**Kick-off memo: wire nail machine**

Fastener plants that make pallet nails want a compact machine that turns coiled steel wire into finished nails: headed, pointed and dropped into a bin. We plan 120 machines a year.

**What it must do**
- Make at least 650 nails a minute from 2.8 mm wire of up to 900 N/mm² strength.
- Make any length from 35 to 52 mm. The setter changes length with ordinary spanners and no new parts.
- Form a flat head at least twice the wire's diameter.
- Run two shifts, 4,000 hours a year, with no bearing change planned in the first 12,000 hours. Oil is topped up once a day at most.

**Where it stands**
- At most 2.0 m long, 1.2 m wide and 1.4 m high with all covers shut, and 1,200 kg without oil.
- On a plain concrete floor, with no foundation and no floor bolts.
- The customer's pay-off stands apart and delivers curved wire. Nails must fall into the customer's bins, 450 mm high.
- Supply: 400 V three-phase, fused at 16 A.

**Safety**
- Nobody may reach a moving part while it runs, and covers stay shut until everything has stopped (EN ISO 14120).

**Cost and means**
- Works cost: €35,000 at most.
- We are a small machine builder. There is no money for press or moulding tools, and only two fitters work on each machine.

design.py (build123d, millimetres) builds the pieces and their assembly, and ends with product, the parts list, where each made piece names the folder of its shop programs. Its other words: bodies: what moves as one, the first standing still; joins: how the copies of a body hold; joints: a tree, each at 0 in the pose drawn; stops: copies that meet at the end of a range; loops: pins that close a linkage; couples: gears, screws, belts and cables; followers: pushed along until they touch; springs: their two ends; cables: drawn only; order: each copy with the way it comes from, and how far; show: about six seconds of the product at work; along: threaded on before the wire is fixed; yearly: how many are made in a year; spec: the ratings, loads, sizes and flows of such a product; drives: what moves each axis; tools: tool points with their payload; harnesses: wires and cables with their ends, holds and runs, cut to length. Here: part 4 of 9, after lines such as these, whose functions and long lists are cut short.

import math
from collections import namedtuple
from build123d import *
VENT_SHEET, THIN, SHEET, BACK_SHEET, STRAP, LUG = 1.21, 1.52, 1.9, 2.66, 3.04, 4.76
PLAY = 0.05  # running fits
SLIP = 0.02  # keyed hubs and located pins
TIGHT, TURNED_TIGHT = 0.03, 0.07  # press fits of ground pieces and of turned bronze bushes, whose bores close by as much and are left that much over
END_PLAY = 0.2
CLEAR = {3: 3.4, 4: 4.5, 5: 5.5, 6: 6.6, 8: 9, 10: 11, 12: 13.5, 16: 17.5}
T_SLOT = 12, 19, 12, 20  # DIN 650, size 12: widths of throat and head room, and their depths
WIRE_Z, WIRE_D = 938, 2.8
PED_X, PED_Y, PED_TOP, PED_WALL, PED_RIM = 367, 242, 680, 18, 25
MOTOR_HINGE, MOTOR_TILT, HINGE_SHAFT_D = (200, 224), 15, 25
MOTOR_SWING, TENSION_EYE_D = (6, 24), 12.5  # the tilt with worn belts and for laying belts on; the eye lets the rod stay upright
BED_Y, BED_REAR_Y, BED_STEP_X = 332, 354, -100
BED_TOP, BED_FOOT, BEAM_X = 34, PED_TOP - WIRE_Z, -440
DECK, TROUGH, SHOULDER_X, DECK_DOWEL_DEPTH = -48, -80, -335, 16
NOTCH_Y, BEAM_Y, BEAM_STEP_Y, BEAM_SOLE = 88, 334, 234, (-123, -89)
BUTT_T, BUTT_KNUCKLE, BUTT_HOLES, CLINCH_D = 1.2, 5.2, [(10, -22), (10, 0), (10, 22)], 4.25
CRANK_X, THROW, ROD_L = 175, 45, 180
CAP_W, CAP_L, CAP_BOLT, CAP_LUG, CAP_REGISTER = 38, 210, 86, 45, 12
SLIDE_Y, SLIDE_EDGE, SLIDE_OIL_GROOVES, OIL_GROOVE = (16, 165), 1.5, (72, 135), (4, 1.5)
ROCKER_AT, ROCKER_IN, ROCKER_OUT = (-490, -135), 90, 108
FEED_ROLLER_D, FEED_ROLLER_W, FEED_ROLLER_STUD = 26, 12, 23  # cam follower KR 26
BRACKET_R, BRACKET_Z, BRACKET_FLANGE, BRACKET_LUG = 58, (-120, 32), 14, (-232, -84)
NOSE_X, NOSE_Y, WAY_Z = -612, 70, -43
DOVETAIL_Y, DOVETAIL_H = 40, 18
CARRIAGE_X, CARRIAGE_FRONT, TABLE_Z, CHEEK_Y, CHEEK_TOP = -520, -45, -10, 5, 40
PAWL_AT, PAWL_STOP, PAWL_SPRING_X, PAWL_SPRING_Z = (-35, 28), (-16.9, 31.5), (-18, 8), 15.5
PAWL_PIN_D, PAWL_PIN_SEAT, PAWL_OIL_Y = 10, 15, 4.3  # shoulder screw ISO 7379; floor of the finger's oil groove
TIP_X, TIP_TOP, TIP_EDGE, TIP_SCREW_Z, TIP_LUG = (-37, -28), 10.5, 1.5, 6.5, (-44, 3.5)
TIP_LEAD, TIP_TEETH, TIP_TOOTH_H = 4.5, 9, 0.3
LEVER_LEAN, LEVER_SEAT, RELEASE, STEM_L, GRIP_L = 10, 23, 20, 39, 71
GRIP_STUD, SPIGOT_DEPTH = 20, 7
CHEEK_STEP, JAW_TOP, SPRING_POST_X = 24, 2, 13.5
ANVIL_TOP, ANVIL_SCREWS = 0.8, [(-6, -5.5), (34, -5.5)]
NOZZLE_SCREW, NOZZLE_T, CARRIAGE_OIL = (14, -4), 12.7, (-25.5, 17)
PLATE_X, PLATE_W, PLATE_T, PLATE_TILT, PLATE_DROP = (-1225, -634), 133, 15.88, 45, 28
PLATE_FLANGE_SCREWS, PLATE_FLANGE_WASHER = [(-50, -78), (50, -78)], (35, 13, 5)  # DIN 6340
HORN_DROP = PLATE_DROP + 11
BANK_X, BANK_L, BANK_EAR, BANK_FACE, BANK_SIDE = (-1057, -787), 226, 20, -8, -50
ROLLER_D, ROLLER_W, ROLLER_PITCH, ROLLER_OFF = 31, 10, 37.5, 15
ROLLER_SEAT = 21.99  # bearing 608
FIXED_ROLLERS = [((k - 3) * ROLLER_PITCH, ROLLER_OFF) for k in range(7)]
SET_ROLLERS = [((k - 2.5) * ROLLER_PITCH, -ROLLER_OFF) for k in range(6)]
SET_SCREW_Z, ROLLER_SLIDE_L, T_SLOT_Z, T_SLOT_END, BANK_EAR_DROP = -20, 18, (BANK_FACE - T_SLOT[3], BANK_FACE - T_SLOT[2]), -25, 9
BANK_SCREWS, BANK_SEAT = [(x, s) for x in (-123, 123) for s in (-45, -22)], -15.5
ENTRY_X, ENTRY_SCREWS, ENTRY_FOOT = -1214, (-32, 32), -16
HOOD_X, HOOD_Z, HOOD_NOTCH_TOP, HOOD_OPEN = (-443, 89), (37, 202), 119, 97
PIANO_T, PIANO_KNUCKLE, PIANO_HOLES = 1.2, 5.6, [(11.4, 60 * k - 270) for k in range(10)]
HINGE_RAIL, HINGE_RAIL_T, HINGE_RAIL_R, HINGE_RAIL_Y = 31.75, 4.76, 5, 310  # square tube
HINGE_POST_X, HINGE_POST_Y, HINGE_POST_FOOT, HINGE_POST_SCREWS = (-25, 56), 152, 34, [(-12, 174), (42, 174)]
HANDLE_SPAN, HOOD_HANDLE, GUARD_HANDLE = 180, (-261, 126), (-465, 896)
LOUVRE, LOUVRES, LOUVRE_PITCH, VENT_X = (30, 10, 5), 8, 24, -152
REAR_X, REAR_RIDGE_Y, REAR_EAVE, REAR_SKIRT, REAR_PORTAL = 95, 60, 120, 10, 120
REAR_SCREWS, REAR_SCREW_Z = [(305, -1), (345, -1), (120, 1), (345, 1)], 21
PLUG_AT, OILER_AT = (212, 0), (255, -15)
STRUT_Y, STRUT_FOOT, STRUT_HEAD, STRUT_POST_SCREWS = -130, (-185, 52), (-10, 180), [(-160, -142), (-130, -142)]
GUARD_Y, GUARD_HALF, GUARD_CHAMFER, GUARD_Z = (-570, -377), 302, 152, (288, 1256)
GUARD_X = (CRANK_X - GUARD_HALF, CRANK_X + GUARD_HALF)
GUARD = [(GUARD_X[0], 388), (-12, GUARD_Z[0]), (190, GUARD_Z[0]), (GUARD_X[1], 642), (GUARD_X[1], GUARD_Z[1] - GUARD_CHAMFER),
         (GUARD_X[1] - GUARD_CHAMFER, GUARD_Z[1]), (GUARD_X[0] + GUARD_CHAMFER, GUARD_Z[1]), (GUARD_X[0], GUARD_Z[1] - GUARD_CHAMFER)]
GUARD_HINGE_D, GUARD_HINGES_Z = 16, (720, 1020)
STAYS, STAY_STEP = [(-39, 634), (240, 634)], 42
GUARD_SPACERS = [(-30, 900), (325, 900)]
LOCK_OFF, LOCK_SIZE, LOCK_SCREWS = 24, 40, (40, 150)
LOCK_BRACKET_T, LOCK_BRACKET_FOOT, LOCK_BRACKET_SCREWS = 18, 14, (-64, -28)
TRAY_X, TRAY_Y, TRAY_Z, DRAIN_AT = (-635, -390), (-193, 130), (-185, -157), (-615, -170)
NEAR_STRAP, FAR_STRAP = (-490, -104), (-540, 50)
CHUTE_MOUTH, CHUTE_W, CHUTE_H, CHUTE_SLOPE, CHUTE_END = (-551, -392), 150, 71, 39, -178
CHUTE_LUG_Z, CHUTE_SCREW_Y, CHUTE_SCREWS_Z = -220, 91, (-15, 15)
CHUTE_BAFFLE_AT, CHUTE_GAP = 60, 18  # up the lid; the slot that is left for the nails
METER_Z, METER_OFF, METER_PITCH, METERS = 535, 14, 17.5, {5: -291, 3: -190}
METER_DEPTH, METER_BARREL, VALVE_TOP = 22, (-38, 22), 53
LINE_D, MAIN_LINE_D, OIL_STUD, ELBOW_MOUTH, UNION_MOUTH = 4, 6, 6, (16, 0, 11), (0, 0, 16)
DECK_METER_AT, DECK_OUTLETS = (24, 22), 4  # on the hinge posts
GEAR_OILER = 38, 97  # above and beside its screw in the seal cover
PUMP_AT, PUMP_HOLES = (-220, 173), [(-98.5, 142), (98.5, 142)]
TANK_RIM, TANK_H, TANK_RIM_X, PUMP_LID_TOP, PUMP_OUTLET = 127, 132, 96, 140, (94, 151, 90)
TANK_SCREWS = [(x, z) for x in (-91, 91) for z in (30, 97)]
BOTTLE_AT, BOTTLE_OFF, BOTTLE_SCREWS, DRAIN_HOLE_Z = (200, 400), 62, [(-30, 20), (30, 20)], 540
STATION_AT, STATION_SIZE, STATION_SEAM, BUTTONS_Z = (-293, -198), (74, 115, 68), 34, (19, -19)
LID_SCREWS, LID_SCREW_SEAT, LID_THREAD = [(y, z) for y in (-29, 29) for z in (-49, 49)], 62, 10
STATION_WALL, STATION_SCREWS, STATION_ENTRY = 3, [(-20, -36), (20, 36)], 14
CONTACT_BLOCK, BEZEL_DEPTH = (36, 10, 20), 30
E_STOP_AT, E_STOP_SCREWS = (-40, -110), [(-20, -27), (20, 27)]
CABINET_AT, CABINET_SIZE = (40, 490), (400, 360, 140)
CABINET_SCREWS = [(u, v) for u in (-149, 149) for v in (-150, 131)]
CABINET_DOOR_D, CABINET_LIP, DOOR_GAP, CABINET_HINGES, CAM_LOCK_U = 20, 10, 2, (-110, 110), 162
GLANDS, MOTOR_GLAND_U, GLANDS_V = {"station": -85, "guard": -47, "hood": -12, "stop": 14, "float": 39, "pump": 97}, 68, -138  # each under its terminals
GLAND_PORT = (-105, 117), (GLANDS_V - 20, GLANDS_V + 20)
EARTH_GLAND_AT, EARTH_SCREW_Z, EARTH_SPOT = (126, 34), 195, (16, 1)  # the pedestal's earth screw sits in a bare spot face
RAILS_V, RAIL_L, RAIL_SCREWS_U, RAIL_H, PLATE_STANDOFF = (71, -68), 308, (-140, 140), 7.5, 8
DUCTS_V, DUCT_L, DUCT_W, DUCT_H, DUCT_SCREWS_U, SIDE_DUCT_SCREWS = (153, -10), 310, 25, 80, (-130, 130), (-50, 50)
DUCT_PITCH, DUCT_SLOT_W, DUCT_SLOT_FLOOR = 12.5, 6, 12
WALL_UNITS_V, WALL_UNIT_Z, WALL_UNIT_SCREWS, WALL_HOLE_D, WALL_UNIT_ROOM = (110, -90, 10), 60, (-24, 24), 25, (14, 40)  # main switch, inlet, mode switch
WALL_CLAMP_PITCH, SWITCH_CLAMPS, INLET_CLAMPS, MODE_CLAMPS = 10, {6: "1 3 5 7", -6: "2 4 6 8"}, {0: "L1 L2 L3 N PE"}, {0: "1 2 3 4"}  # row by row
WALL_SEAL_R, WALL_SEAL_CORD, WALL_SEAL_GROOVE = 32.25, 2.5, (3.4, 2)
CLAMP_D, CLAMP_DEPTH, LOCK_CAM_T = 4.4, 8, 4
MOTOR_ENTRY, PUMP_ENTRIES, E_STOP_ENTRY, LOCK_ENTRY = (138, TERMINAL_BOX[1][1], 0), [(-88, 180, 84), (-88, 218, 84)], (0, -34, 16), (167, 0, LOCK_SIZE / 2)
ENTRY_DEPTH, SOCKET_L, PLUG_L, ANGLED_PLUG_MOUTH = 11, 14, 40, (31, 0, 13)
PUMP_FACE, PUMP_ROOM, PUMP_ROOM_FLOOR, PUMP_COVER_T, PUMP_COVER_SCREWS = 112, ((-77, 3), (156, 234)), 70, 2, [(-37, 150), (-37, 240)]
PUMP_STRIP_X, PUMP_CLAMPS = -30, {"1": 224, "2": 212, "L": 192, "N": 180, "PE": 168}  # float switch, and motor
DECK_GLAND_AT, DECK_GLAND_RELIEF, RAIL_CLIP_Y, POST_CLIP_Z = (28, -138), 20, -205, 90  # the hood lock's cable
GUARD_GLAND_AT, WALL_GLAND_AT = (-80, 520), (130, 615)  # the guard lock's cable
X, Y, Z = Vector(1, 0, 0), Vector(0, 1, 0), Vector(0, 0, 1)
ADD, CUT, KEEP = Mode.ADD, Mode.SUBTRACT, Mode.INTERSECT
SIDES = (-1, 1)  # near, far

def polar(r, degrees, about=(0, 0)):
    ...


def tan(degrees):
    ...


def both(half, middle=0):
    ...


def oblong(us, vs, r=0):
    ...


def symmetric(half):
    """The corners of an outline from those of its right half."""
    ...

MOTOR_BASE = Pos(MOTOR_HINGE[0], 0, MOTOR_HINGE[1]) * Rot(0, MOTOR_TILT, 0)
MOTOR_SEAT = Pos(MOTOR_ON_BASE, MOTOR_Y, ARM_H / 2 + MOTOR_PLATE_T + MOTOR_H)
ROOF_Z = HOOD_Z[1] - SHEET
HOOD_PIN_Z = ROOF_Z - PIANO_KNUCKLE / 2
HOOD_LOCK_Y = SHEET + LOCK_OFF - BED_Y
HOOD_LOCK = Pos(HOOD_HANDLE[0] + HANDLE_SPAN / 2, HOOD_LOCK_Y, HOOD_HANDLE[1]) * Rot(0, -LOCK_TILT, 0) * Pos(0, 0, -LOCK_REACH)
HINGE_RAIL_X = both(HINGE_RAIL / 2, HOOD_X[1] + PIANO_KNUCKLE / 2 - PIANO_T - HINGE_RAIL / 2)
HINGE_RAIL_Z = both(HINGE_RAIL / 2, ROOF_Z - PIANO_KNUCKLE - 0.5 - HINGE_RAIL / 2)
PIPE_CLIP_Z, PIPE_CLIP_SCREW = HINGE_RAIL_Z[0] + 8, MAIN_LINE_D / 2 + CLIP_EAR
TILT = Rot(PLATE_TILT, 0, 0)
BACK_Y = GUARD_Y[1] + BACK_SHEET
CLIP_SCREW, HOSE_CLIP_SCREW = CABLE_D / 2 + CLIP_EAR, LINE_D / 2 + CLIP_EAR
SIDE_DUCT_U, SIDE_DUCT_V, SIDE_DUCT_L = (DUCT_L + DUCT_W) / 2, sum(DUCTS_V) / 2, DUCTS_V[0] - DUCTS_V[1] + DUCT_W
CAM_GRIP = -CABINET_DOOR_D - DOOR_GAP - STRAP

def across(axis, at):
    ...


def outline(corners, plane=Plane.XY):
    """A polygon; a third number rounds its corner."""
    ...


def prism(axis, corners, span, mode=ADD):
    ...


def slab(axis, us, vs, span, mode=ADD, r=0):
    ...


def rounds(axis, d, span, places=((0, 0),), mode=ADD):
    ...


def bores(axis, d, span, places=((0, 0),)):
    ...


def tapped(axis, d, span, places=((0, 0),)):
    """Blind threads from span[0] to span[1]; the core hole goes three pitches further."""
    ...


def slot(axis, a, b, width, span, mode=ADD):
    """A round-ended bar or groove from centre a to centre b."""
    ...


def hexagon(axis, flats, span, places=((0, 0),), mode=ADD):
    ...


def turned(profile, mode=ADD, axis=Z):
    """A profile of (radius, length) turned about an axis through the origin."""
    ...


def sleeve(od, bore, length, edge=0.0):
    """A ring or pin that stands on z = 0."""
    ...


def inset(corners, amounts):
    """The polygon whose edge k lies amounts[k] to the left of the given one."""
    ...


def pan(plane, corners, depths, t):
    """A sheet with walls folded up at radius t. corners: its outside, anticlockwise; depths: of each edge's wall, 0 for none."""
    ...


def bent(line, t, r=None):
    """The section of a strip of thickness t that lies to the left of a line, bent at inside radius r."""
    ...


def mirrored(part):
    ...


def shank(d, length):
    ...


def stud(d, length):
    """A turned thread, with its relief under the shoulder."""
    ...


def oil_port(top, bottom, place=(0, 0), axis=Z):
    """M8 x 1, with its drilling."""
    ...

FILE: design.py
def make_feed_carriage():
    roller, sole = ROCKER_AT[0] - CARRIAGE_X, DOVETAIL_Y - PLAY
    rear, neck = roller + 26, sole - DOVETAIL_H * tan(30)
    half = [(sole, WAY_Z + SLIP), (neck, WAY_Z + DOVETAIL_H), (neck, TABLE_Z)]
    with BuildPart() as carriage:
        prism(X, half + [(-y, z) for y, z in half[::-1]], (CARRIAGE_FRONT, rear))
        prism(Y, [(CARRIAGE_FRONT, TABLE_Z), (rear, TABLE_Z), (rear, CHEEK_STEP), (-8, CHEEK_STEP), (-8, CHEEK_TOP), (CARRIAGE_FRONT, CHEEK_TOP)], (CHEEK_Y, neck))
        slab(Z, (roller - 26, rear), (-38, -10), (TABLE_Z - 4, JAW_TOP))  # hardened jaws for the rocker's roller
        slab(Z, both((FEED_ROLLER_D + PLAY) / 2, roller), (-38, -10), (TABLE_Z, JAW_TOP), CUT)
        bores(Y, 10, (CHEEK_Y, neck), [(SPRING_POST_X, PAWL_SPRING_Z)])
        bores(Y, 8, (CHEEK_Y, neck), [PAWL_AT])
        bores(Y, PAWL_PIN_D, (CHEEK_Y, CHEEK_Y + PAWL_PIN_SEAT), [PAWL_AT])  # it carries the pivot's shoulder
        bores(Y, 5, (CHEEK_Y, neck), [PAWL_STOP])
        tapped(Z, 4, (TABLE_Z, TABLE_Z - 11), ANVIL_SCREWS)
        tapped(X, 5, (CARRIAGE_FRONT, CARRIAGE_FRONT + 10), [NOZZLE_SCREW])
        oil_port(CHEEK_TOP, 0, CARRIAGE_OIL)
        bores(Z, 6, (WAY_Z, 0), [CARRIAGE_OIL])
        bores(Y, 2.5, (CHEEK_Y, CARRIAGE_OIL[1]), [(CARRIAGE_OIL[0], PAWL_AT[1])])  # oil for the finger's pivot
    return carriage.part


def make_feed_spring_post():
    """It is pressed into the carriage's cheek, and has a flat and a hole for the feed spring."""
    r = (10 + TIGHT) / 2
    with BuildPart() as post:
        turned([(0, -7), (7, -7), (8, -6), (8, CHEEK_Y), (r, CHEEK_Y), (r, CHEEK_Y + 17), (r - 0.5, CHEEK_Y + 18), (0, CHEEK_Y + 18)], axis=Y)
        slab(Z, (-8, PAWL_SPRING_X[1] - SPRING_POST_X), (-7, CHEEK_Y), both(8), CUT)
        bores(X, 5, both(8))
    return post.part


def make_feed_block():
    """The grooved block against which the finger wedges the wire."""
    with BuildPart() as block:
        slab(Z, (-43, 41), (-9.8, CHEEK_Y), (TABLE_Z, ANVIL_TOP))
        slot(X, (0, 0.2), (0, 5), 3.2, (-43, 41), CUT)
        bores(Z, CLEAR[4], (TABLE_Z, ANVIL_TOP), ANVIL_SCREWS)
    return block.part


def make_feed_finger():
    """Its tip bears on a seat above and a lug behind, so the tip's screw carries none of the feed."""
    seat = polar(LEVER_SEAT, 90 + LEVER_LEAN, PAWL_AT)
    with BuildPart() as finger:
        prism(Y, [polar(-9, LEVER_LEAN, seat), (TIP_LUG[0], 22, 10), TIP_LUG, (TIP_X[0], TIP_LUG[1]), (TIP_X[0], TIP_TOP, 2), (PAWL_SPRING_X[0], TIP_TOP),
                  (PAWL_SPRING_X[0], 22), (-26, 38), polar(9, LEVER_LEAN, seat)], both(CHEEK_Y - 0.1))
        bores(Y, PAWL_PIN_D, both(CHEEK_Y), [PAWL_AT])
        slot(Y, PAWL_AT, (CARRIAGE_OIL[0], PAWL_AT[1]), OIL_GROOVE[0], (PAWL_OIL_Y, CHEEK_Y), CUT)  # leads the oil from the cheek to the pivot
        bores(X, 3, (TIP_LUG[0], TIP_X[0]), [(0, TIP_SCREW_Z)])
        bores(X, 5, both(SPIGOT_DEPTH, PAWL_SPRING_X[0]), [(0, PAWL_SPRING_Z)])
        with Locations(Pos(seat[0], 0, seat[1]) * Rot(0, -LEVER_LEAN, 0)):
            Cylinder(3, 22, mode=CUT)
            Cylinder(2.5, 28, mode=CUT)
    return finger.part


def tip_section():
    """Saw teeth that lean toward the dies, on an arc whose centre lies ahead of the finger's pivot."""
    (rear, front), middle, r = TIP_X, PAWL_AT[0] + TIP_LEAD, PAWL_AT[1] - ANVIL_TOP
    xs = [rear + (front - rear) * k / TIP_TEETH for k in range(TIP_TEETH + 1)]
    teeth = [(x, PAWL_AT[1] - math.sqrt(r**2 - (x - middle) ** 2) + rise) for x in xs for rise in (0, TIP_TOOTH_H)]
    return [*teeth[1:-1], (front, TIP_TOP), (rear + TIP_EDGE, TIP_TOP), (rear, TIP_TOP - TIP_EDGE)]


def make_feed_tip():
    """Carbide. It meets any size of wire 10 degrees ahead of the pivot, and rolls in tighter the harder the wire pulls"""
    with BuildPart() as tip:
        prism(Y, tip_section(), both(CHEEK_Y - 0.5))
        bores(X, CLEAR[3], TIP_X, [(0, TIP_SCREW_Z)])
    return tip.part


def make_release_lever():
    with BuildPart() as lever:
        turned([*stud(6, 10), (4.8, 0), (4.8, STEM_L), *((r, STEM_L - z) for r, z in stud(8, GRIP_STUD)[::-1])])
    return lever.part


def make_release_grip():
    with BuildPart() as grip:
        turned([(0, 0), (6, 0), (9, 3), (9, GRIP_L, 3), (0, GRIP_L)])
        tapped(Z, 8, (0, GRIP_STUD + 2), [(0, 0)])
    return grip.part


def make_wire_nozzle():
    with BuildPart() as nozzle:
        slab(X, (-14, 22), (-16, 6), (-NOZZLE_T, 0), r=2)
        turned([(0, -NOZZLE_T), (4, -NOZZLE_T), (2, 2 - NOZZLE_T), (2, 0), (0, 0)], CUT, X)
        bores(X, CLEAR[5], (-NOZZLE_T, 0), [NOZZLE_SCREW])
    return nozzle.part


# ================================================================ straightener
def make_straightener_flange():
    """Its horn runs under the tilted plate, whose end is welded to it from above and below over its whole width"""
    top, foot = (TILT * Pos(0, PLATE_W / 2, -HORN_DROP)).position, WAY_Z + HORN_DROP * math.sqrt(2)
    with BuildPart() as flange:
        span = (PLATE_X[1], NOSE_X)
        prism(X, [(-80, -111, 2), (84, -111, 2), (84, top.Z, 8), (top.Y, top.Z, 2), (foot, WAY_Z, 10), (-80, WAY_Z, 2)], span)
        bores(X, CLEAR[12], span, PLATE_FLANGE_SCREWS)
    return flange.part


def make_straightener_plate():
    """Drawn level under the wire line; it is fitted tilted about the wire."""
    span = (-PLATE_DROP - PLATE_T, -PLATE_DROP)
    with BuildPart() as plate:
        slab(Z, PLATE_X, both(PLATE_W / 2), span)
        bores(Z, 6, span, [(bank + x, way * s) for bank, way in zip(BANK_X, (1, -1)) for x, s in BANK_SCREWS])
        bores(Z, 10, span, [(ENTRY_X, s) for s in ENTRY_SCREWS])
    return plate.part


def make_entry_guide():
    with BuildPart() as guide:
        slab(X, both(44), (-PLATE_DROP, ENTRY_FOOT), both(11))
        slab(X, both(15), (ENTRY_FOOT, 10), both(11))
        turned([(0, -11), (6, -11), (3, -8), (3, 11), (0, 11)], CUT, X)
        bores(Z, CLEAR[10], (-PLATE_DROP, 0), [(0, s) for s in ENTRY_SCREWS])
    return guide.part


def make_roller_block():
    """Drawn as the level bank; the upright bank is the same block, turned round on the plate."""
    sole, ear = (drop * math.sqrt(2) for drop in (PLATE_DROP, BANK_EAR_DROP))
    heel, toe = ((sole - 80) / 2, (-sole - 80) / 2), [(27, 27 - sole), (27, BANK_FACE)]
    with BuildPart() as block:
        prism(X, [(BANK_SIDE, BANK_FACE), (BANK_SIDE, -80 - BANK_SIDE), heel, *toe], both(BANK_L / 2))
        prism(X, [(ear + BANK_FACE, BANK_FACE), ((ear - 80) / 2, (-ear - 80) / 2), heel, *toe], both(BANK_L / 2 + BANK_EAR))
        bores(Z, 8, (-60, 0), FIXED_ROLLERS)
        for x, y in SET_ROLLERS:  # T-slots 12
            slot(Z, (x, T_SLOT_END), (x, 40), T_SLOT[0], (T_SLOT_Z[1], 0), CUT)
            slot(Z, (x, T_SLOT_END), (x, 40), T_SLOT[1], T_SLOT_Z, CUT)
        bores(Y, 6, (BANK_SIDE, -ROLLER_OFF), [(x, SET_SCREW_Z) for x, y in SET_ROLLERS])
        with Locations(*[TILT * Pos(x, s, BANK_SEAT) for x, s in BANK_SCREWS]):
            Cylinder(CLEAR[6] / 2, 40, mode=CUT)
            Cylinder(5.5, 20, align=(Align.CENTER, Align.CENTER, Align.MIN), mode=CUT)
    return block.part


def make_roller_slide():
    with BuildPart() as slide:
        slab(Z, both(T_SLOT[1] / 2 - 0.5), both(ROLLER_SLIDE_L / 2), (T_SLOT_Z[0] + 1, T_SLOT_Z[1]))
        slab(Z, both(T_SLOT[0] / 2 - 0.15), both(ROLLER_SLIDE_L / 2), (T_SLOT_Z[1], BANK_FACE - 0.5))
        bores(Z, 8, (-30, 0))
    return slide.part


def make_roller_spacer():
    with BuildPart() as spacer:
        turned([(4.1, BANK_FACE), (9, BANK_FACE), (9, -5.5), (6, -5.5), (6, -3.5), (4.1, -3.5)])
    return spacer.part


def roller_groove(rim):
    """A 90 degree vee that holds the wire on its line, with a flat root."""
    apex = ROLLER_OFF - WIRE_D / 2 * math.sqrt(2)
    return [(rim, apex - rim), (apex + 0.6, -0.6), (apex + 0.6, 0.6), (rim, rim - apex)]


def make_roller():
    r, half = ROLLER_D / 2, ROLLER_W / 2
    with BuildPart() as roller:
        turned([(9.75, -half), (r - 0.6, -half), (r, 0.6 - half), *roller_groove(r), (r, half - 0.6), (r - 0.6, half), (9.75, half)])
        bores(Z, ROLLER_SEAT, (-3.5, half))
    return roller.part


# ================================================================ hood and rear cover
def make_hood():
    (front, rear), (low, top) = HOOD_X, HOOD_Z
    with BuildPart() as hood:
        add(pan(Plane((0, 0, top), X, -Z), [(front, -BED_Y), (rear, -BED_Y), (rear, BED_Y), (front, BED_Y)], [top - low, 0, top - low, top - low], SHEET))
        slab(X, both(NOTCH_Y + 6), (low, HOOD_NOTCH_TOP), (front, front + SHEET), CUT)
        for s in SIDES:  # the notch's sides are folded in
            edge = bent([(front, NOTCH_Y + 6), (front, NOTCH_Y), (front + 20, NOTCH_Y)], SHEET)
            prism(Z, [(x, s * y, r) for x, y, r in edge], (low, HOOD_NOTCH_TOP - 2))
        slab(Z, both(100, VENT_X), both(95), (top - SHEET, top), CUT, 10)
        bores(Y, CLEAR[8], (-BED_Y, SHEET - BED_Y), [(x, HOOD_HANDLE[1]) for x in both(HANDLE_SPAN / 2, HOOD_HANDLE[0])])
    return hood.part


def louvre(base):
    """Open toward -x."""
    length, width, height = LOUVRE
    with BuildPart() as form:
        prism(Y, [(-width / 2, base), (width / 2, base), (-width / 2, base + height)], both(length / 2))
        prism(X, symmetric([(length / 2, base), (length / 2 - height, base + height)]), both(width / 2), KEEP)
    return form.part


def make_vent_plate():
    with BuildPart() as plate:
        slab(Z, both(118), both(113), (0, VENT_SHEET))
        with GridLocations(LOUVRE_PITCH, 0, LOUVRES, 1):
            add(louvre(VENT_SHEET))
            add(louvre(0), mode=CUT)
    return plate.part


def make_far_hood_edging():
    (front, rear), start = HOOD_X, NOTCH_Y + 6
    with BuildPart() as edging:
        prism(Z, bent([(front + SHEET + 2.5, start), (front + SHEET + 2.5, BED_Y - SHEET - 2.5), (rear, BED_Y - SHEET - 2.5)], SHEET + 5, 0.5), (BED_TOP, BED_TOP + 24))
        prism(Z, [(front, start), (front + SHEET, start), (front + SHEET, BED_Y - SHEET), (rear, BED_Y - SHEET), (rear, BED_Y), (front, BED_Y, SHEET)], (HOOD_Z[0], BED_TOP + 24), CUT)
    return edging.part


def make_near_hood_edging():
    return mirrored(make_far_hood_edging())


def make_hinge_rail():
    """It spans the deck under the hood's rear edge, and takes the thrust of the gas spring"""
    (front, rear), (low, high), t = HINGE_RAIL_X, HINGE_RAIL_Z, HINGE_RAIL_T
    with BuildPart() as rail:
        slab(Y, HINGE_RAIL_X, HINGE_RAIL_Z, both(HINGE_RAIL_Y), r=HINGE_RAIL_R)
        slab(Y, (front + t, rear - t), (low + t, high - t), both(HINGE_RAIL_Y), CUT, HINGE_RAIL_R - t)
        bores(X, 4, (rear - t, rear), [(y, HOOD_PIN_Z - below) for below, y in PIANO_HOLES])
        bores(X, 5, (front, front + t), [(0, PIPE_CLIP_Z + PIPE_CLIP_SCREW), (RAIL_CLIP_Y, PIPE_CLIP_Z + PIPE_CLIP_SCREW)])
    return rail.part


def make_far_hinge_post():
    """It stands on the deck, and leans back over the crank pit's wall to the hinge rail"""
    (front, rear), y, seat = HINGE_POST_X, HINGE_POST_Y, HINGE_RAIL_Z[0]
    face, back, top = HINGE_RAIL_X[0], HINGE_RAIL_X[1] - HINGE_RAIL_R, HINGE_RAIL_Z[1] - HINGE_RAIL_R
    with BuildPart() as post:
        prism(X, bent([(y, top), (y, DECK), (y + HINGE_POST_FOOT, DECK)], LUG), (front, back))
        prism(Y, [(front, DECK), (rear, DECK), (rear, 18, 20), (back, seat - 20, 20), (back, seat), (face, seat), (face, top), (face - 12, top, 4), (front, DECK + 18, 20)], (0, BED_Y), KEEP)
        bores(Z, CLEAR[8], (DECK, DECK + LUG), HINGE_POST_SCREWS)
        bores(Y, 5, (y, y + LUG), [(DECK_METER_AT[0] + x, DECK_METER_AT[1]) for x in meter_screws(DECK_OUTLETS)])
    return post.part


def make_near_hinge_post():
    with BuildPart() as post:
        add(mirrored(make_far_hinge_post()))
        bores(Y, 5, (-HINGE_POST_Y - LUG, -HINGE_POST_Y), [(DECK_GLAND_AT[0] + CLIP_SCREW, POST_CLIP_Z)])
    return post.part


def rear_section():
    """The inside of the rear cover, from the near side to the far one."""
    top = HOOD_Z[1] - 2 * SHEET
    return [(-BED_REAR_Y, top), (REAR_RIDGE_Y, top), (BED_REAR_Y, REAR_EAVE)]


def make_rear_cover():
    with BuildPart() as cover:
        prism(X, bent([(-BED_REAR_Y, REAR_SKIRT), *rear_section(), (BED_REAR_Y, REAR_SKIRT)], SHEET), (REAR_X + SHEET, PED_X))
        slab(Y, (0, CRANK_X + 114), (-20, 96), (-BED_REAR_Y - SHEET, -BED_REAR_Y), CUT, 10)  # round the outboard bearing
        for x, s in REAR_SCREWS:
            bores(Y, CLEAR[6], (s * BED_REAR_Y, s * (BED_REAR_Y + SHEET)), [(x, REAR_SCREW_Z)])
        bores(Z, 46, HOOD_Z, [PLUG_AT])
        bores(Z, 8.4, HOOD_Z, [OILER_AT])
    return cover.part


def make_rear_cover_front():
    """It closes the step from the hood to the rear cover, and clears the outboard bearing"""
    side, over_cap = BED_REAR_Y + SHEET, CAP_LUG + 20
    with BuildPart() as front:
        prism(X, [(-BED_Y, BED_TOP), (side, BED_TOP), (side, REAR_EAVE + SHEET), (BED_Y, REAR_EAVE + 9), (BED_Y, ROOF_Z, 2 * SHEET), (-side, ROOF_Z, 2 * SHEET),
                  (-side, over_cap), (-BED_Y, over_cap)], (0, SHEET))
        slab(X, both(BED_Y - 12), (0, REAR_PORTAL), (0, SHEET), CUT, 15)
    return front.part


def make_rear_cover_back():
    with BuildPart() as back:
        prism(X, [(-BED_REAR_Y, BED_TOP), *[(*c, SHEET) for c in rear_section()], (BED_REAR_Y, BED_TOP)], (0, SHEET))
    return back.part


def make_inspection_plug():
    with BuildPart() as plug:
        turned([(20, -7), (22, -7), (23.5, -SHEET), (23, -SHEET), (23, 0), (27, 0), (27, 12, 4), (0, 12), (0, 9), (20, 9)])
    return plug.part


def make_strut_post():
    y = STRUT_Y + 4
    with BuildPart() as post:
        prism(X, bent([(y - 28, DECK), (y + LUG, DECK), (y + LUG, STRUT_FOOT[1] + 11)], LUG), (STRUT_FOOT[0] - 11, -118))
        prism(Y, [(STRUT_FOOT[0] + 11, 70), (-118, 70), (-118, -15)], (y, y + LUG), CUT)
        bores(Y, 5, (y, y + LUG), [STRUT_FOOT])
        bores(Z, CLEAR[8], (DECK, DECK + LUG), STRUT_POST_SCREWS)
    return post.part


def make_strut_lug():
    top = HOOD_Z[1] - SHEET - STRUT_HEAD[1]
    with BuildPart() as lug:
        prism(Y, [(-35, top), (-9, -10, 6), (9, -10, 6), (60, top)], (0, LUG))
        bores(Y, 5, (0, LUG))
    return lug.part


def strut_eye():
    rounds(Y, 12, both(3))
    slab(Y, both(3), (0, 17), both(3))
    bores(Y, 6.05, both(3))


def make_strut_tube():
    with BuildPart() as tube:
        strut_eye()
        turned([(0, 16), (7.5, 16), (7.5, 196), (3.05, 196), (3.05, 182), (6.05, 182), (6.05, 20), (0, 20)])
    return tube.part


def make_strut_rod():
    with BuildPart() as rod:
        strut_eye()
        turned([(0, 16), (3, 16), (3, 183), (6, 183), (6, 191), (0, 191)])
    return rod.part


# ================================================================ drive guard
def guard_rim(corners):
    """A length of the guard's rim; corners: of its outside, anticlockwise."""
    prism(Y, bent(corners, THIN), GUARD_Y)


GUARD_SEAMS = [tuple((a + b) / 2 for a, b in zip(GUARD[k], GUARD[k + 1])) for k in (1, 4)]  # welded and ground


def make_drive_guard():
    """The guard's face, welded into its rim."""
    with BuildPart() as guard:
        prism(Y, [(p.X, p.Y, THIN) for p in inset(GUARD, [THIN] * len(GUARD))], (GUARD_Y[0], GUARD_Y[0] + THIN))
    return guard.part


def make_front_guard_rim():
    with BuildPart() as rim:
        guard_rim([GUARD_SEAMS[1], *GUARD[5:], *GUARD[:2], GUARD_SEAMS[0]])
        bores(X, CLEAR[8], (GUARD_X[0], GUARD_X[0] + THIN), [(GUARD_HANDLE[0], z) for z in both(HANDLE_SPAN / 2, GUARD_HANDLE[1])])
    return rim.part


def make_rear_guard_rim():
    with BuildPart() as rim:
        guard_rim([GUARD_SEAMS[0], *GUARD[2:5], GUARD_SEAMS[1]])
    return rim.part


def make_guard_back():
    """The fixed inner wall of the drive guard"""
    span, lock = (GUARD_Y[1], BACK_Y), (GUARD_X[0] + THIN + LOCK_OFF, GUARD_HANDLE[1] - HANDLE_SPAN / 2)
    with BuildPart() as back:
        prism(Y, GUARD, span)
        for z in GUARD_HINGES_Z:
            slab(Y, (GUARD_X[1] - 10, GUARD_X[1] + 14), (z - 48, z - 2), span)
        bores(Y, 76, span, [(CRANK_X, WIRE_Z)])
        ends = [(MOTOR_BASE * Rot(0, tilt - MOTOR_TILT, 0) * MOTOR_SEAT).position for tilt in MOTOR_SWING]
        slot(Y, *((round(p.X), round(p.Z)) for p in ends), 96, span, CUT)  # the pulley's hub moves in it as the belts are tightened
        bores(Y, CLEAR[8], span, GUARD_SPACERS + [(x + STAY_STEP, z) for x, z in STAYS])
        bores(Y, CLEAR[5], span, [(lock[0], lock[1] - d) for d in LOCK_SCREWS])
        bores(Y, 12.3, span, [GUARD_GLAND_AT])
    return back.part


def make_guard_stay():
    reach = BACK_Y + PED_Y
    with BuildPart() as stay:
        prism(Z, bent([(STAY_STEP + 14, reach + LUG), (20, reach + LUG), (20, 0), (-14, 0)], LUG), both(14))
        bores(Y, CLEAR[8], (-LUG, 0))
        bores(Y, CLEAR[8], (reach, reach + LUG), [(STAY_STEP, 0)])
    return stay.part


def make_guard_spacer():
    return sleeve(25.4, CLEAR[8], -BED_REAR_Y - BACK_Y, 0.5)


def make_guard_lock():
    """Its back lies on z = 0, the tongue enters over the origin, and the body runs along +x."""
    with BuildPart() as lock:
        slab(Z, (-23, LOCK_ENTRY[0]), both(LOCK_SIZE / 2), (0, LOCK_SIZE), r=3)
        slab(Z, both(9.5), both(3), (LOCK_SIZE - 22, LOCK_SIZE), CUT)
        bores(Z, CLEAR[5], (0, LOCK_SIZE), [(x, 0) for x in LOCK_SCREWS])
        bores(X, 12, (LOCK_ENTRY[0] - ENTRY_DEPTH, LOCK_ENTRY[0]), [LOCK_ENTRY[1:]])
    return lock.part


def make_lock_bracket():
    """Its two posts carry the hood's lock on a slant"""
    a, b, c, d = ((HOOD_LOCK * Pos(x + off, 0, 0)).position for x in LOCK_SCREWS for off in (-12, 16))
    foot = BED_TOP + LOCK_BRACKET_FOOT
    with BuildPart() as bracket:
        prism(Y, [(a.X, BED_TOP), (d.X, BED_TOP), (d.X, d.Z, 1), (c.X, c.Z, 1), (c.X, foot, 10), (b.X, foot, 10), (b.X, b.Z, 1), (a.X, a.Z, 1)], both(LOCK_BRACKET_T / 2, HOOD_LOCK_Y))
        bores(Z, CLEAR[6], (BED_TOP, foot), [(x, HOOD_LOCK_Y) for x in LOCK_BRACKET_SCREWS])
        with Locations(*[HOOD_LOCK * Pos(x, 0, 0) for x in LOCK_SCREWS]):
            Cylinder(2.5, 24, mode=CUT)
            Cylinder(2.1, 29, mode=CUT)
    return bracket.part


def make_lock_tongue():
    with BuildPart() as tongue:
        prism(Y, bent([(-10, 0), (22, 0), (22, LOCK_OFF - 1.5), (66, LOCK_OFF - 1.5)], 3, 2), both(8))
        bores(Z, 8.4, (0, 3))
    return tongue.part


# ================================================================ tray and chute
def make_drip_tray():
    (front, rear), (near, far), (low, high) = TRAY_X, TRAY_Y, TRAY_Z
    knee = rear - (high - low) / tan(CHUTE_SLOPE)
    with BuildPart() as tray:
        add(pan(Plane.XY.offset(low), [(front, near), (knee - 4, near), (knee - 4, far), (front, far)], [high - low, 0, high - low, high - low], THIN))
        prism(Y, bent([(knee - 4, low), (knee, low), (rear - 1.5, high - 1.5 * tan(CHUTE_SLOPE))], THIN), (near + 2 * THIN, far - 2 * THIN))  # the rear wall lies over the chute
        for span in ((near, near + THIN), (far - THIN, far)):
            slab(Y, (knee - 4, rear), (low + 2 * THIN, high), span)
        bores(Z, 16, (low, low + THIN), [DRAIN_AT])
    return tray.part


def make_tray_drain():
    return sleeve(19.05, 16.05, 46)


def make_near_tray_strap():
    foot = TRAY_Z[0] + 4 - NEAR_STRAP[1]
    with BuildPart() as strap:
        prism(Y, [(-8, foot, 2), (15, foot, 2), (13, 17, 2), (-17, 17, 2), (-17, 0, 20)], (-STRAP, 0))
        bores(Y, CLEAR[6], (-STRAP, 0))
    return strap.part


def make_far_tray_strap():
    y, top = TRAY_Y[1] + STRAP, BRACKET_Z[0]
    with BuildPart() as strap:
        prism(X, bent([(y, TRAY_Z[0] + 4), (y, top), (FAR_STRAP[1] - 12, top)], STRAP), both(13))
        bores(Z, CLEAR[6], (top - STRAP, top), [(0, FAR_STRAP[1])])
    return strap.part


def chute_run(section, end):
    """A section drawn up the chute's slope from the mouth to x = end; its walls end upright."""
    x, z = CHUTE_MOUTH
    along = polar(1, CHUTE_SLOPE)
    extrude(outline(section, Plane((x, 0, z), Y, (along[0], 0, along[1]))), 600)
    floor = [CHUTE_MOUTH, polar((end - x) / along[0], CHUTE_SLOPE, CHUTE_MOUTH)]
    low, high = (polar(3 * THIN, CHUTE_SLOPE + 90, p) for p in floor)
    prism(Y, [*(polar(THIN, CHUTE_SLOPE - 90, p) for p in floor), high, (high[0], DECK - 31), (low[0], DECK - 31), low], both(CHUTE_W), KEEP)


def make_nail_chute():
    w = CHUTE_W / 2
    with BuildPart() as chute:
        chute_run(bent([(-w, CHUTE_H), (-w, 0), (w, 0), (w, CHUTE_H)], THIN), CHUTE_END)
    return chute.part


def make_chute_lid():
    with BuildPart() as lid:
        slab(Z, (0, 265), both(CHUTE_W / 2), (0, THIN))
    return lid.part


def make_chute_baffle():
    """It hangs from the lid across the chute: the nails slide under it, and a hand is stopped"""
    with BuildPart() as baffle:
        slab(X, both(CHUTE_W / 2 - THIN - END_PLAY), (CHUTE_GAP + THIN - CHUTE_H, 0), (CHUTE_BAFFLE_AT, CHUTE_BAFFLE_AT + THIN))
    return baffle.part


def make_chute_lug():
    with BuildPart() as lug:
        prism(Z, bent([(-20, 0), (0, 0), (0, 26)], THIN), both(25))
        bores(X, CLEAR[6], (-THIN, 0), [(CHUTE_SCREW_Y - CHUTE_W / 2, z) for z in CHUTE_SCREWS_Z])
    return lug.part


# ================================================================ oiling (the backs of wall units lie on z = 0, and y is up)
def outlets(count):
    return [(k - (count - 1) / 2) * METER_PITCH for k in range(count)]


def meter_screws(count):
    """A distributor's two screws lie between its barrels."""
    return both(METER_PITCH / 2 if count % 2 else METER_PITCH)


def make_distributor(count):
    half, barrels, screws = count * METER_PITCH / 2, [(x, METER_OFF) for x in outlets(count)], [(x, 0) for x in meter_screws(count)]
    with BuildPart() as body:
        slab(Z, both(half + 2), both(8), (0, METER_DEPTH), r=2)
        rounds(Y, 14, METER_BARREL, barrels)
        hexagon(X, 12, both(half + 11), [(0, METER_OFF)])  # unions of the main line
        bores(X, 4, both(half + 11), [(0, METER_OFF)])
        for s in SIDES:
            bores(X, MAIN_LINE_D, (s * (half + 2), s * (half + 11)), [(0, METER_OFF)])
        bores(Y, 8, METER_BARREL, barrels)
        bores(Z, CLEAR[5], (0, METER_DEPTH), screws)
    return body.part


def make_metering_valve():
    with BuildPart() as valve:
        turned([(0, -51), (5, -51, 2), (5, METER_BARREL[0]), (4, METER_BARREL[0]), (4, VALVE_TOP), (0, VALVE_TOP)], axis=Y)
        for foot in (METER_BARREL[1], VALVE_TOP - 12):
            hexagon(Y, 10, (foot, foot + 10))
        bores(X, 4, both(5))
        bores(Y, LINE_D + 0.1, (-3, VALVE_TOP))
    return valve.part


def make_line_plug():
    """It shuts the last union of the main line."""
    with BuildPart() as plug:
        turned([*shank(MAIN_LINE_D, 8), (4, 0), (4, 2, 0.5), (0, 2)])
    return plug.part

def make_nozzle_bracket():
    """It holds a drip nozzle over the mesh of the mitre gears"""
    rise, reach = GEAR_OILER
    with BuildPart() as bracket:
        prism(X, bent([(-11, 0), (rise, 0), (rise, reach + 11)], LUG), both(11))
        bores(Z, CLEAR[8], (0, LUG))
        bores(Y, 8, (rise - LUG, rise), [(0, reach)])
    return bracket.part


def make_oil_tank():
    with BuildPart() as tank:
        slab(Y, both(85), (6, 121), (0, TANK_H), r=14)
        fillet(tank.edges().group_by(Axis.Y)[0], 6)
        slab(Y, both(TANK_RIM_X), (6, 121), (TANK_RIM, TANK_H), r=4)
        slab(Y, both(82), (9, 118), (3, TANK_H), CUT, 11)
        bores(Y, CLEAR[4], (TANK_RIM, TANK_H), TANK_SCREWS)
    return tank.part


def make_oil_pump():
    lid, neck, union = (TANK_H, PUMP_LID_TOP), (PUMP_LID_TOP, PUMP_LID_TOP + 20), (PUMP_OUTLET[0] - 22, PUMP_OUTLET[0])
    with BuildPart() as pump:
        slab(Y, both(TANK_RIM_X), (0, 125), lid, r=4)
        slab(Z, both(107.5), (TANK_H, 154), (0, 6))
        side, _, level = PUMP_ENTRIES[0]
        slab(Y, (side, 15), (8, PUMP_FACE), (PUMP_LID_TOP, 250), r=8)  # motor and timer
        slab(Z, *PUMP_ROOM, (PUMP_ROOM_FLOOR, PUMP_FACE), CUT, 4)
        slab(Z, (PUMP_STRIP_X, PUMP_STRIP_X + 20), (PUMP_CLAMPS["PE"] - 6, PUMP_CLAMPS["1"] + 6), (PUMP_ROOM_FLOOR, level + 9))  # terminal strip
        bores(X, CLAMP_D, (PUMP_STRIP_X, PUMP_STRIP_X + CLAMP_DEPTH), [(y, level) for y in PUMP_CLAMPS.values()])
        bores(Z, CLAMP_D, (level + 5, level + 9), [(PUMP_STRIP_X + 5, y) for y in PUMP_CLAMPS.values()])
        bores(X, 12, (side, side + ENTRY_DEPTH), [entry[1:] for entry in PUMP_ENTRIES])
        bores(Z, 4, (PUMP_FACE - 10, PUMP_FACE), PUMP_COVER_SCREWS)
        rounds(Y, 34, neck, [(45, 35)])  # filler
        rounds(Y, 16, (15, TANK_H), [(-35, 60)])  # suction pipe
        hexagon(Y, 16, neck, [(union[0], PUMP_OUTLET[2])])  # outlet
        hexagon(X, 12, union, [PUMP_OUTLET[1:]])
        bores(X, MAIN_LINE_D, union, [PUMP_OUTLET[1:]])
        bores(Y, 4, lid, TANK_SCREWS)
        bores(Z, 7, (0, 6), PUMP_HOLES)
        bores(Z, 14, (6, 125), PUMP_HOLES)
    return pump.part


def make_pump_cover():
    """It shuts the pump's terminal room"""
    (left, right), (low, high), span = *PUMP_ROOM, (PUMP_FACE, PUMP_FACE + PUMP_COVER_T)
    with BuildPart() as cover:
        slab(Z, (left - 3, right + 3), (low - 12, high + 12), span, r=4)
        bores(Z, CLEAR[4], span, PUMP_COVER_SCREWS)
    return cover.part


def make_oil_bottle():
    """It catches the spent oil"""
    with BuildPart() as bottle:
        turned([(0, -130), (45, -130, 5), (45, 25, 10), (18, 45), (18, 62), (5.2, 62), (5.2, 60), (16, 60), (16, 44), (43, 24, 8), (43, -128, 3), (0, -128)], axis=Y)
    return bottle.part


def make_bottle_holder():
    with BuildPart() as holder:
        prism(X, bent([(-131.5, BOTTLE_OFF + 25), (-131.5, 0), (32, 0)], 1.5), both(40))
        slab(Y, both(15), (1, BOTTLE_OFF), (-40, -25))
        rounds(Y, 93.4, (-40, -25), [(0, BOTTLE_OFF)])
        bores(Y, 90.4, (-40, -25), [(0, BOTTLE_OFF)])
        bores(Z, CLEAR[6], (0, 2), BOTTLE_SCREWS)
    return holder.part


# ================================================================ electrics
def station_half(outside):
    """A half of the push button box, from its closed face to the seam, with a post in each corner."""
    half_w, half_h = STATION_SIZE[0] / 2, STATION_SIZE[1] / 2
    inside = outside + math.copysign(STATION_WALL, STATION_SEAM - outside)
    slab(Z, both(half_w), both(half_h), (outside, STATION_SEAM), r=4)
    with BuildSketch(across(Z, inside)) as hollow:
        Rectangle(2 * (half_w - STATION_WALL), 2 * (half_h - STATION_WALL))
        with GridLocations(2 * half_w, 2 * half_h, 2, 2):
            RectangleRounded(28, 28, 6, mode=CUT)
    extrude(hollow.sketch, STATION_SEAM - inside, mode=CUT)


def make_button_box():
    with BuildPart() as box:
        station_half(0)
        bores(Z, 4, (STATION_SEAM - LID_THREAD, STATION_SEAM), LID_SCREWS)
        bores(Z, CLEAR[4], (0, STATION_WALL), STATION_SCREWS)
        bores(Y, 12.3, (-STATION_SIZE[1] / 2, 0), [(0, STATION_ENTRY)])
    return box.part


def make_button_box_lid():
    face = STATION_SIZE[2]
    with BuildPart() as lid:
        station_half(face)
        fillet(lid.edges().group_by(Axis.Z)[-1], 1.5)
        bores(Z, 22.3, (STATION_SEAM, face), [(0, z) for z in BUTTONS_Z])  # IEC 60947-5-1, size 22
        bores(Z, CLEAR[4], (STATION_SEAM, face), LID_SCREWS)
        bores(Z, 7.6, (LID_SCREW_SEAT, face), LID_SCREWS)
    return lid.part


def make_button_bezel():
    with BuildPart() as bezel:
        turned([(0, -BEZEL_DEPTH), (11.15, -BEZEL_DEPTH), (11.15, 0), (14.75, 0), (14.75, 11, 1.5), (11.8, 11), (11.8, 0.5), (0, 0.5)])
    return bezel.part


def make_contact_block():
    """It clips behind a button, and has a clamp in each end"""
    with BuildPart() as block:
        Box(*CONTACT_BLOCK)
        for s in SIDES:
            bores(X, CLAMP_D, (s * CONTACT_BLOCK[0] / 2, s * (CONTACT_BLOCK[0] / 2 - CLAMP_DEPTH)))
    return block.part


def make_button():
    with BuildPart() as button:
        turned([(0, 4.5), (11.7, 4.5), (11.7, 12, 1), (0, 12)])
    return button.part


def make_stop_station():
    with BuildPart() as box:
        slab(Z, both(34), both(34), (0, 53), r=5)
        rounds(Z, 29.5, (53, 68))
        bores(Z, 16.1, (45, 68))
        bores(Z, CLEAR[4], (0, 4), E_STOP_SCREWS)
        bores(Z, 8.5, (4, 53), E_STOP_SCREWS)
        bores(Y, 12, (E_STOP_ENTRY[1], E_STOP_ENTRY[1] + ENTRY_DEPTH), [E_STOP_ENTRY[::2]])
    return box.part


def make_stop_head():
    with BuildPart() as head:
        turned([(0, 50), (8, 50), (8, 73), (20, 73), (20, 92, 9), (0, 92)])
    return head.part


def cabinet_pan(plane, depth):
    u, v = CABINET_SIZE[0] / 2, CABINET_SIZE[1] / 2
    return pan(plane, [(-u, -v), (u, -v), (u, v), (-u, v)], [depth] * 4, THIN)


def make_cabinet():
    wall = (CABINET_SIZE[0] / 2 - THIN, CABINET_SIZE[0] / 2)
    with BuildPart() as cabinet:
        add(cabinet_pan(Plane.XY, CABINET_SIZE[2] - CABINET_DOOR_D - DOOR_GAP))
        bores(Z, CLEAR[6], (0, THIN), CABINET_SCREWS)
        bores(Z, 12.3, (0, THIN), [(u, GLANDS_V) for u in GLANDS.values()])
        bores(Z, 20.3, (0, THIN), [(MOTOR_GLAND_U, GLANDS_V)])
        bores(Y, 12.3, (-CABINET_SIZE[1] / 2, THIN - CABINET_SIZE[1] / 2), [EARTH_GLAND_AT])
        bores(X, WALL_HOLE_D, wall, [(v, WALL_UNIT_Z) for v in WALL_UNITS_V])
        bores(X, CLEAR[4], wall, [(v + d, WALL_UNIT_Z) for v in WALL_UNITS_V for d in WALL_UNIT_SCREWS])
        bores(X, CLINCH_D, (-wall[1], -wall[0]), [(v + y, CABINET_RIM - x) for v in CABINET_HINGES for x, y in BUTT_HOLES])
    return cabinet.part


def make_clinch_nut():
    """Its shank is pressed into the sheet that lies above z = 0; its blind end keeps water out."""
    with BuildPart() as nut:
        rounds(Z, 6.3, (-3.2, 0))
        rounds(Z, 3.8, (-9.6, 0))
        rounds(Z, CLINCH_D + TIGHT, (0, 1.4))
        tapped(Z, 3, (1.4, -6.5))
    return nut.part


def make_cabinet_door():
    with BuildPart() as door:
        add(cabinet_pan(Plane((0, 0, 0), X, -Z), CABINET_DOOR_D))
        bores(Z, 19, (-THIN, 0), [(CAM_LOCK_U, 0)])
    return door.part


def cabinet_frame(outside, inside, span):
    """A frame whose edges lie so far within the cabinet's outside."""
    with BuildPart() as frame:
        for within, mode, r in ((outside, ADD, 0), (inside, CUT, 3)):
            slab(Z, both(CABINET_SIZE[0] / 2 - within), both(CABINET_SIZE[1] / 2 - within), span, mode, r)
    return frame.part


def make_cabinet_keeper():
    """One stiffens the cabinet's mouth, carries the seal and takes the lock's cam; the other stiffens the door and presses on the seal."""
    return cabinet_frame(THIN, THIN + CABINET_LIP, (-STRAP, 0))


def make_door_seal():
    return cabinet_frame(CABINET_LIP - 6, CABINET_LIP, (0, 3))


def make_cam_lock():
    with BuildPart() as barrel:
        turned([(6.5, -18), (9.5, -18), (9.5, 0), (11.5, 0), (10.5, 2.5), (6.5, 2.5)])
    return barrel.part


def make_cam_lock_nut():
    with BuildPart() as nut:
        hexagon(Z, 22, (-THIN - 3, -THIN))
        bores(Z, 19, (-10, 0))
    return nut.part


def make_cam_lock_plug():
    with BuildPart() as plug:
        turned([(0, CAM_GRIP), (8, CAM_GRIP), (8, -18.05), (6.45, -18.05), (6.45, 2.55), (8, 2.55), (8, 3.5), (0, 3.5)])
        slab(Z, both(3.95), both(3.95), (CAM_GRIP - LOCK_CAM_T + END_PLAY, CAM_GRIP))
        bores(Z, 4, (CAM_GRIP - LOCK_CAM_T, CAM_GRIP + 10))
        rounds(Z, 16, (3.5, 18))
        slab(Z, both(8), both(38), (18, 30), r=7)  # T-handle
        slab(Z, both(4), both(1), (18, 30), CUT)  # keyway
    return plug.part


def make_lock_cam():
    span = (-LOCK_CAM_T, 0)
    with BuildPart() as cam:
        slot(Z, (0, 0), (26, 0), 18, span)
        top = cam.faces().sort_by(Axis.Z)[-1]
        chamfer(top.edges(), 5.5, 2.5, reference=top)  # the ramp draws the door onto its seal
        rounds(Z, 20, span)
        slab(Z, both(4), both(4), span, CUT)
    return cam.part


def make_mounting_plate():
    with BuildPart() as plate:
        slab(Z, both(182), both(167), (0, BACK_SHEET), r=4)
        bores(Z, CLEAR[6], (0, BACK_SHEET), CABINET_SCREWS)
        slab(Z, *GLAND_PORT, (0, BACK_SHEET), CUT, 15)
        rows = (RAIL_SCREWS_U, RAILS_V), (DUCT_SCREWS_U, DUCTS_V), (both(SIDE_DUCT_U), [SIDE_DUCT_V + v for v in SIDE_DUCT_SCREWS])
        bores(Z, 4, (0, BACK_SHEET), [(u, v) for us, vs in rows for u in us for v in vs])
    return plate.part


def make_rail():
    """DIN rail 35 x 7.5."""
    half = [(13.5, 0), (13.5, RAIL_H - 1), (17.5, RAIL_H - 1), (17.5, RAIL_H), (12.5, RAIL_H), (12.5, 1)]
    with BuildPart() as rail:
        prism(X, half + [(-v, z) for v, z in half[::-1]], both(RAIL_L / 2))
        bores(Z, CLEAR[4], (0, 1), [(u, 0) for u in RAIL_SCREWS_U])
    return rail.part


def duct_slots(length):
    count = int(length / 2 / DUCT_PITCH - 0.5)
    return [k * DUCT_PITCH for k in range(-count, count + 1)]


def make_duct(length, screws):
    """Slotted wiring duct along x; the lid snaps over the beads at its fingers' tips."""
    side, top = DUCT_W / 2, DUCT_H - 1.2
    half = [(side, 0), (side, top - 6), (side - 1.8, top - 4), (side - 1.8, top - 2), (side - 1.2, top - 2), (side - 1.8, top), (side - 3.1, top), (side - 3.1, top - 4.6),
            (side - 1.5, top - 6.4), (side - 1.5, 1.5)]
    with BuildPart() as duct:
        prism(X, symmetric(half), both(length / 2))
        with Locations(*[(u, 0, DUCT_SLOT_FLOOR) for u in duct_slots(length)]):
            Box(DUCT_SLOT_W, DUCT_W, DUCT_H, align=(Align.CENTER, Align.CENTER, Align.MIN), mode=CUT)
        bores(Z, CLEAR[4], (0, 1.5), [(u, 0) for u in screws])
    return duct.part


def make_side_duct():
    """Its wall is cut away where the cross ducts join it, and fingers are broken out before main switch and mode switch."""
    with BuildPart() as duct:
        add(make_duct(SIDE_DUCT_L, SIDE_DUCT_SCREWS))
        for v in DUCTS_V:
            slab(Z, both(DUCT_W / 2, v - SIDE_DUCT_V), (0, DUCT_W), (1.5, DUCT_H), CUT)
        for v in WALL_UNITS_V[::2]:
            slab(Z, both(DUCT_PITCH, v - SIDE_DUCT_V), (-DUCT_W, 0), (DUCT_SLOT_FLOOR, DUCT_H), CUT)
    return duct.part


def make_duct_lid(length):
    side, top = DUCT_W / 2, DUCT_H - 1.2
    with BuildPart() as lid:
        prism(X, symmetric([(side, DUCT_H), (side, top - 3.6), (side - 1.1, top - 3.6), (side - 1.7, top - 2.1), (side - 1.1, top - 2.1), (side - 1.1, top)]), both(length / 2))
    return lid.part


def clamps_of(device):
    """Each clamp's mark, the end at which it lies (1: the top), its row, and its place along the rail and off it."""
    return [(mark, end, k, (((i + 0.5) / len(row.split()) - 0.5) * device.width, (0.45 + 0.2 * k) * device.shoulder))
            for end, rows in ((1, device.top), (-1, device.bottom)) for k, row in enumerate(rows) for i, mark in enumerate(row.split())]


def make_rail_device(device):
    """The rail's face lies on z = 0."""
    width, height, depth, nose, shoulder, *_ = device
    with BuildPart() as case:
        slab(X, both(height / 2), (-5.5, shoulder), both(width / 2))
        slab(X, both(nose / 2), (shoulder, depth), both(width / 2))
        slab(X, both(17), (-5.5, 0), both(width), CUT)
        slab(X, both(17.6), (-1.1, 0), both(width), CUT)
        for _, end, row, place in clamps_of(device):  # the way in for each wire, and for its screwdriver
            bores(Y, CLAMP_D, (end * height / 2, end * (height / 2 - CLAMP_DEPTH)), [place])
            bores(Z, CLAMP_D, (shoulder - 4, shoulder), [(place[0], end * (height / 2 - 5 - 7 * row))])
    return case.part


def make_terminal_bar(device, foot=False):
    """The current bar between a terminal's two clamps; a plug-in bridge joins those of a pair, and an earth terminal's foot stands on the rail."""
    places = [place for _, end, _, place in clamps_of(device) if end > 0]
    with BuildPart() as bar:
        for u, w in places:
            slab(Y, both(1.8, u), (0 if foot else w - 3, w + 3), both(device.height / 2 - CLAMP_DEPTH))
        if len(places) > 1:
            slab(Y, both(u), both(3, w), both(2))
    return bar.part


def make_terminal(device, foot=False):
    with BuildPart() as case:
        add(make_rail_device(device))
        add(make_terminal_bar(device, foot), mode=CUT)
    return case.part


def wall_clamps(row, marks):
    return {mark: (row, (k - (len(marks.split()) - 1) / 2) * WALL_CLAMP_PITCH) for k, mark in enumerate(marks.split())}


def wall_unit(rows):
    floor = WALL_UNIT_ROOM[1]
    slab(Z, both(40), both(48), (0, 60), r=6)
    bores(Z, WALL_HOLE_D + 3, (0, floor))
    slab(Z, both(22), both(30), WALL_UNIT_ROOM, CUT, 4)
    bores(Z, CLAMP_D, (floor, floor + CLAMP_DEPTH), [place for row in rows.items() for place in wall_clamps(*row).values()])
    bores(Z, 4, (0, 12), [(0, v) for v in WALL_UNIT_SCREWS])
    turned(oblong(both(WALL_SEAL_GROOVE[0] / 2, WALL_SEAL_R), (0, WALL_SEAL_GROOVE[1])), CUT)


def make_wall_unit_seal():
    with BuildPart() as seal:
        with Locations((0, 0, WALL_SEAL_GROOVE[1] - WALL_SEAL_CORD / 2)):
            Torus(WALL_SEAL_R, WALL_SEAL_CORD / 2)
    return seal.part


def make_main_switch(clamps):
    with BuildPart() as switch:
        wall_unit(clamps)
        bores(Z, 8.1, (45, 60))
    return switch.part
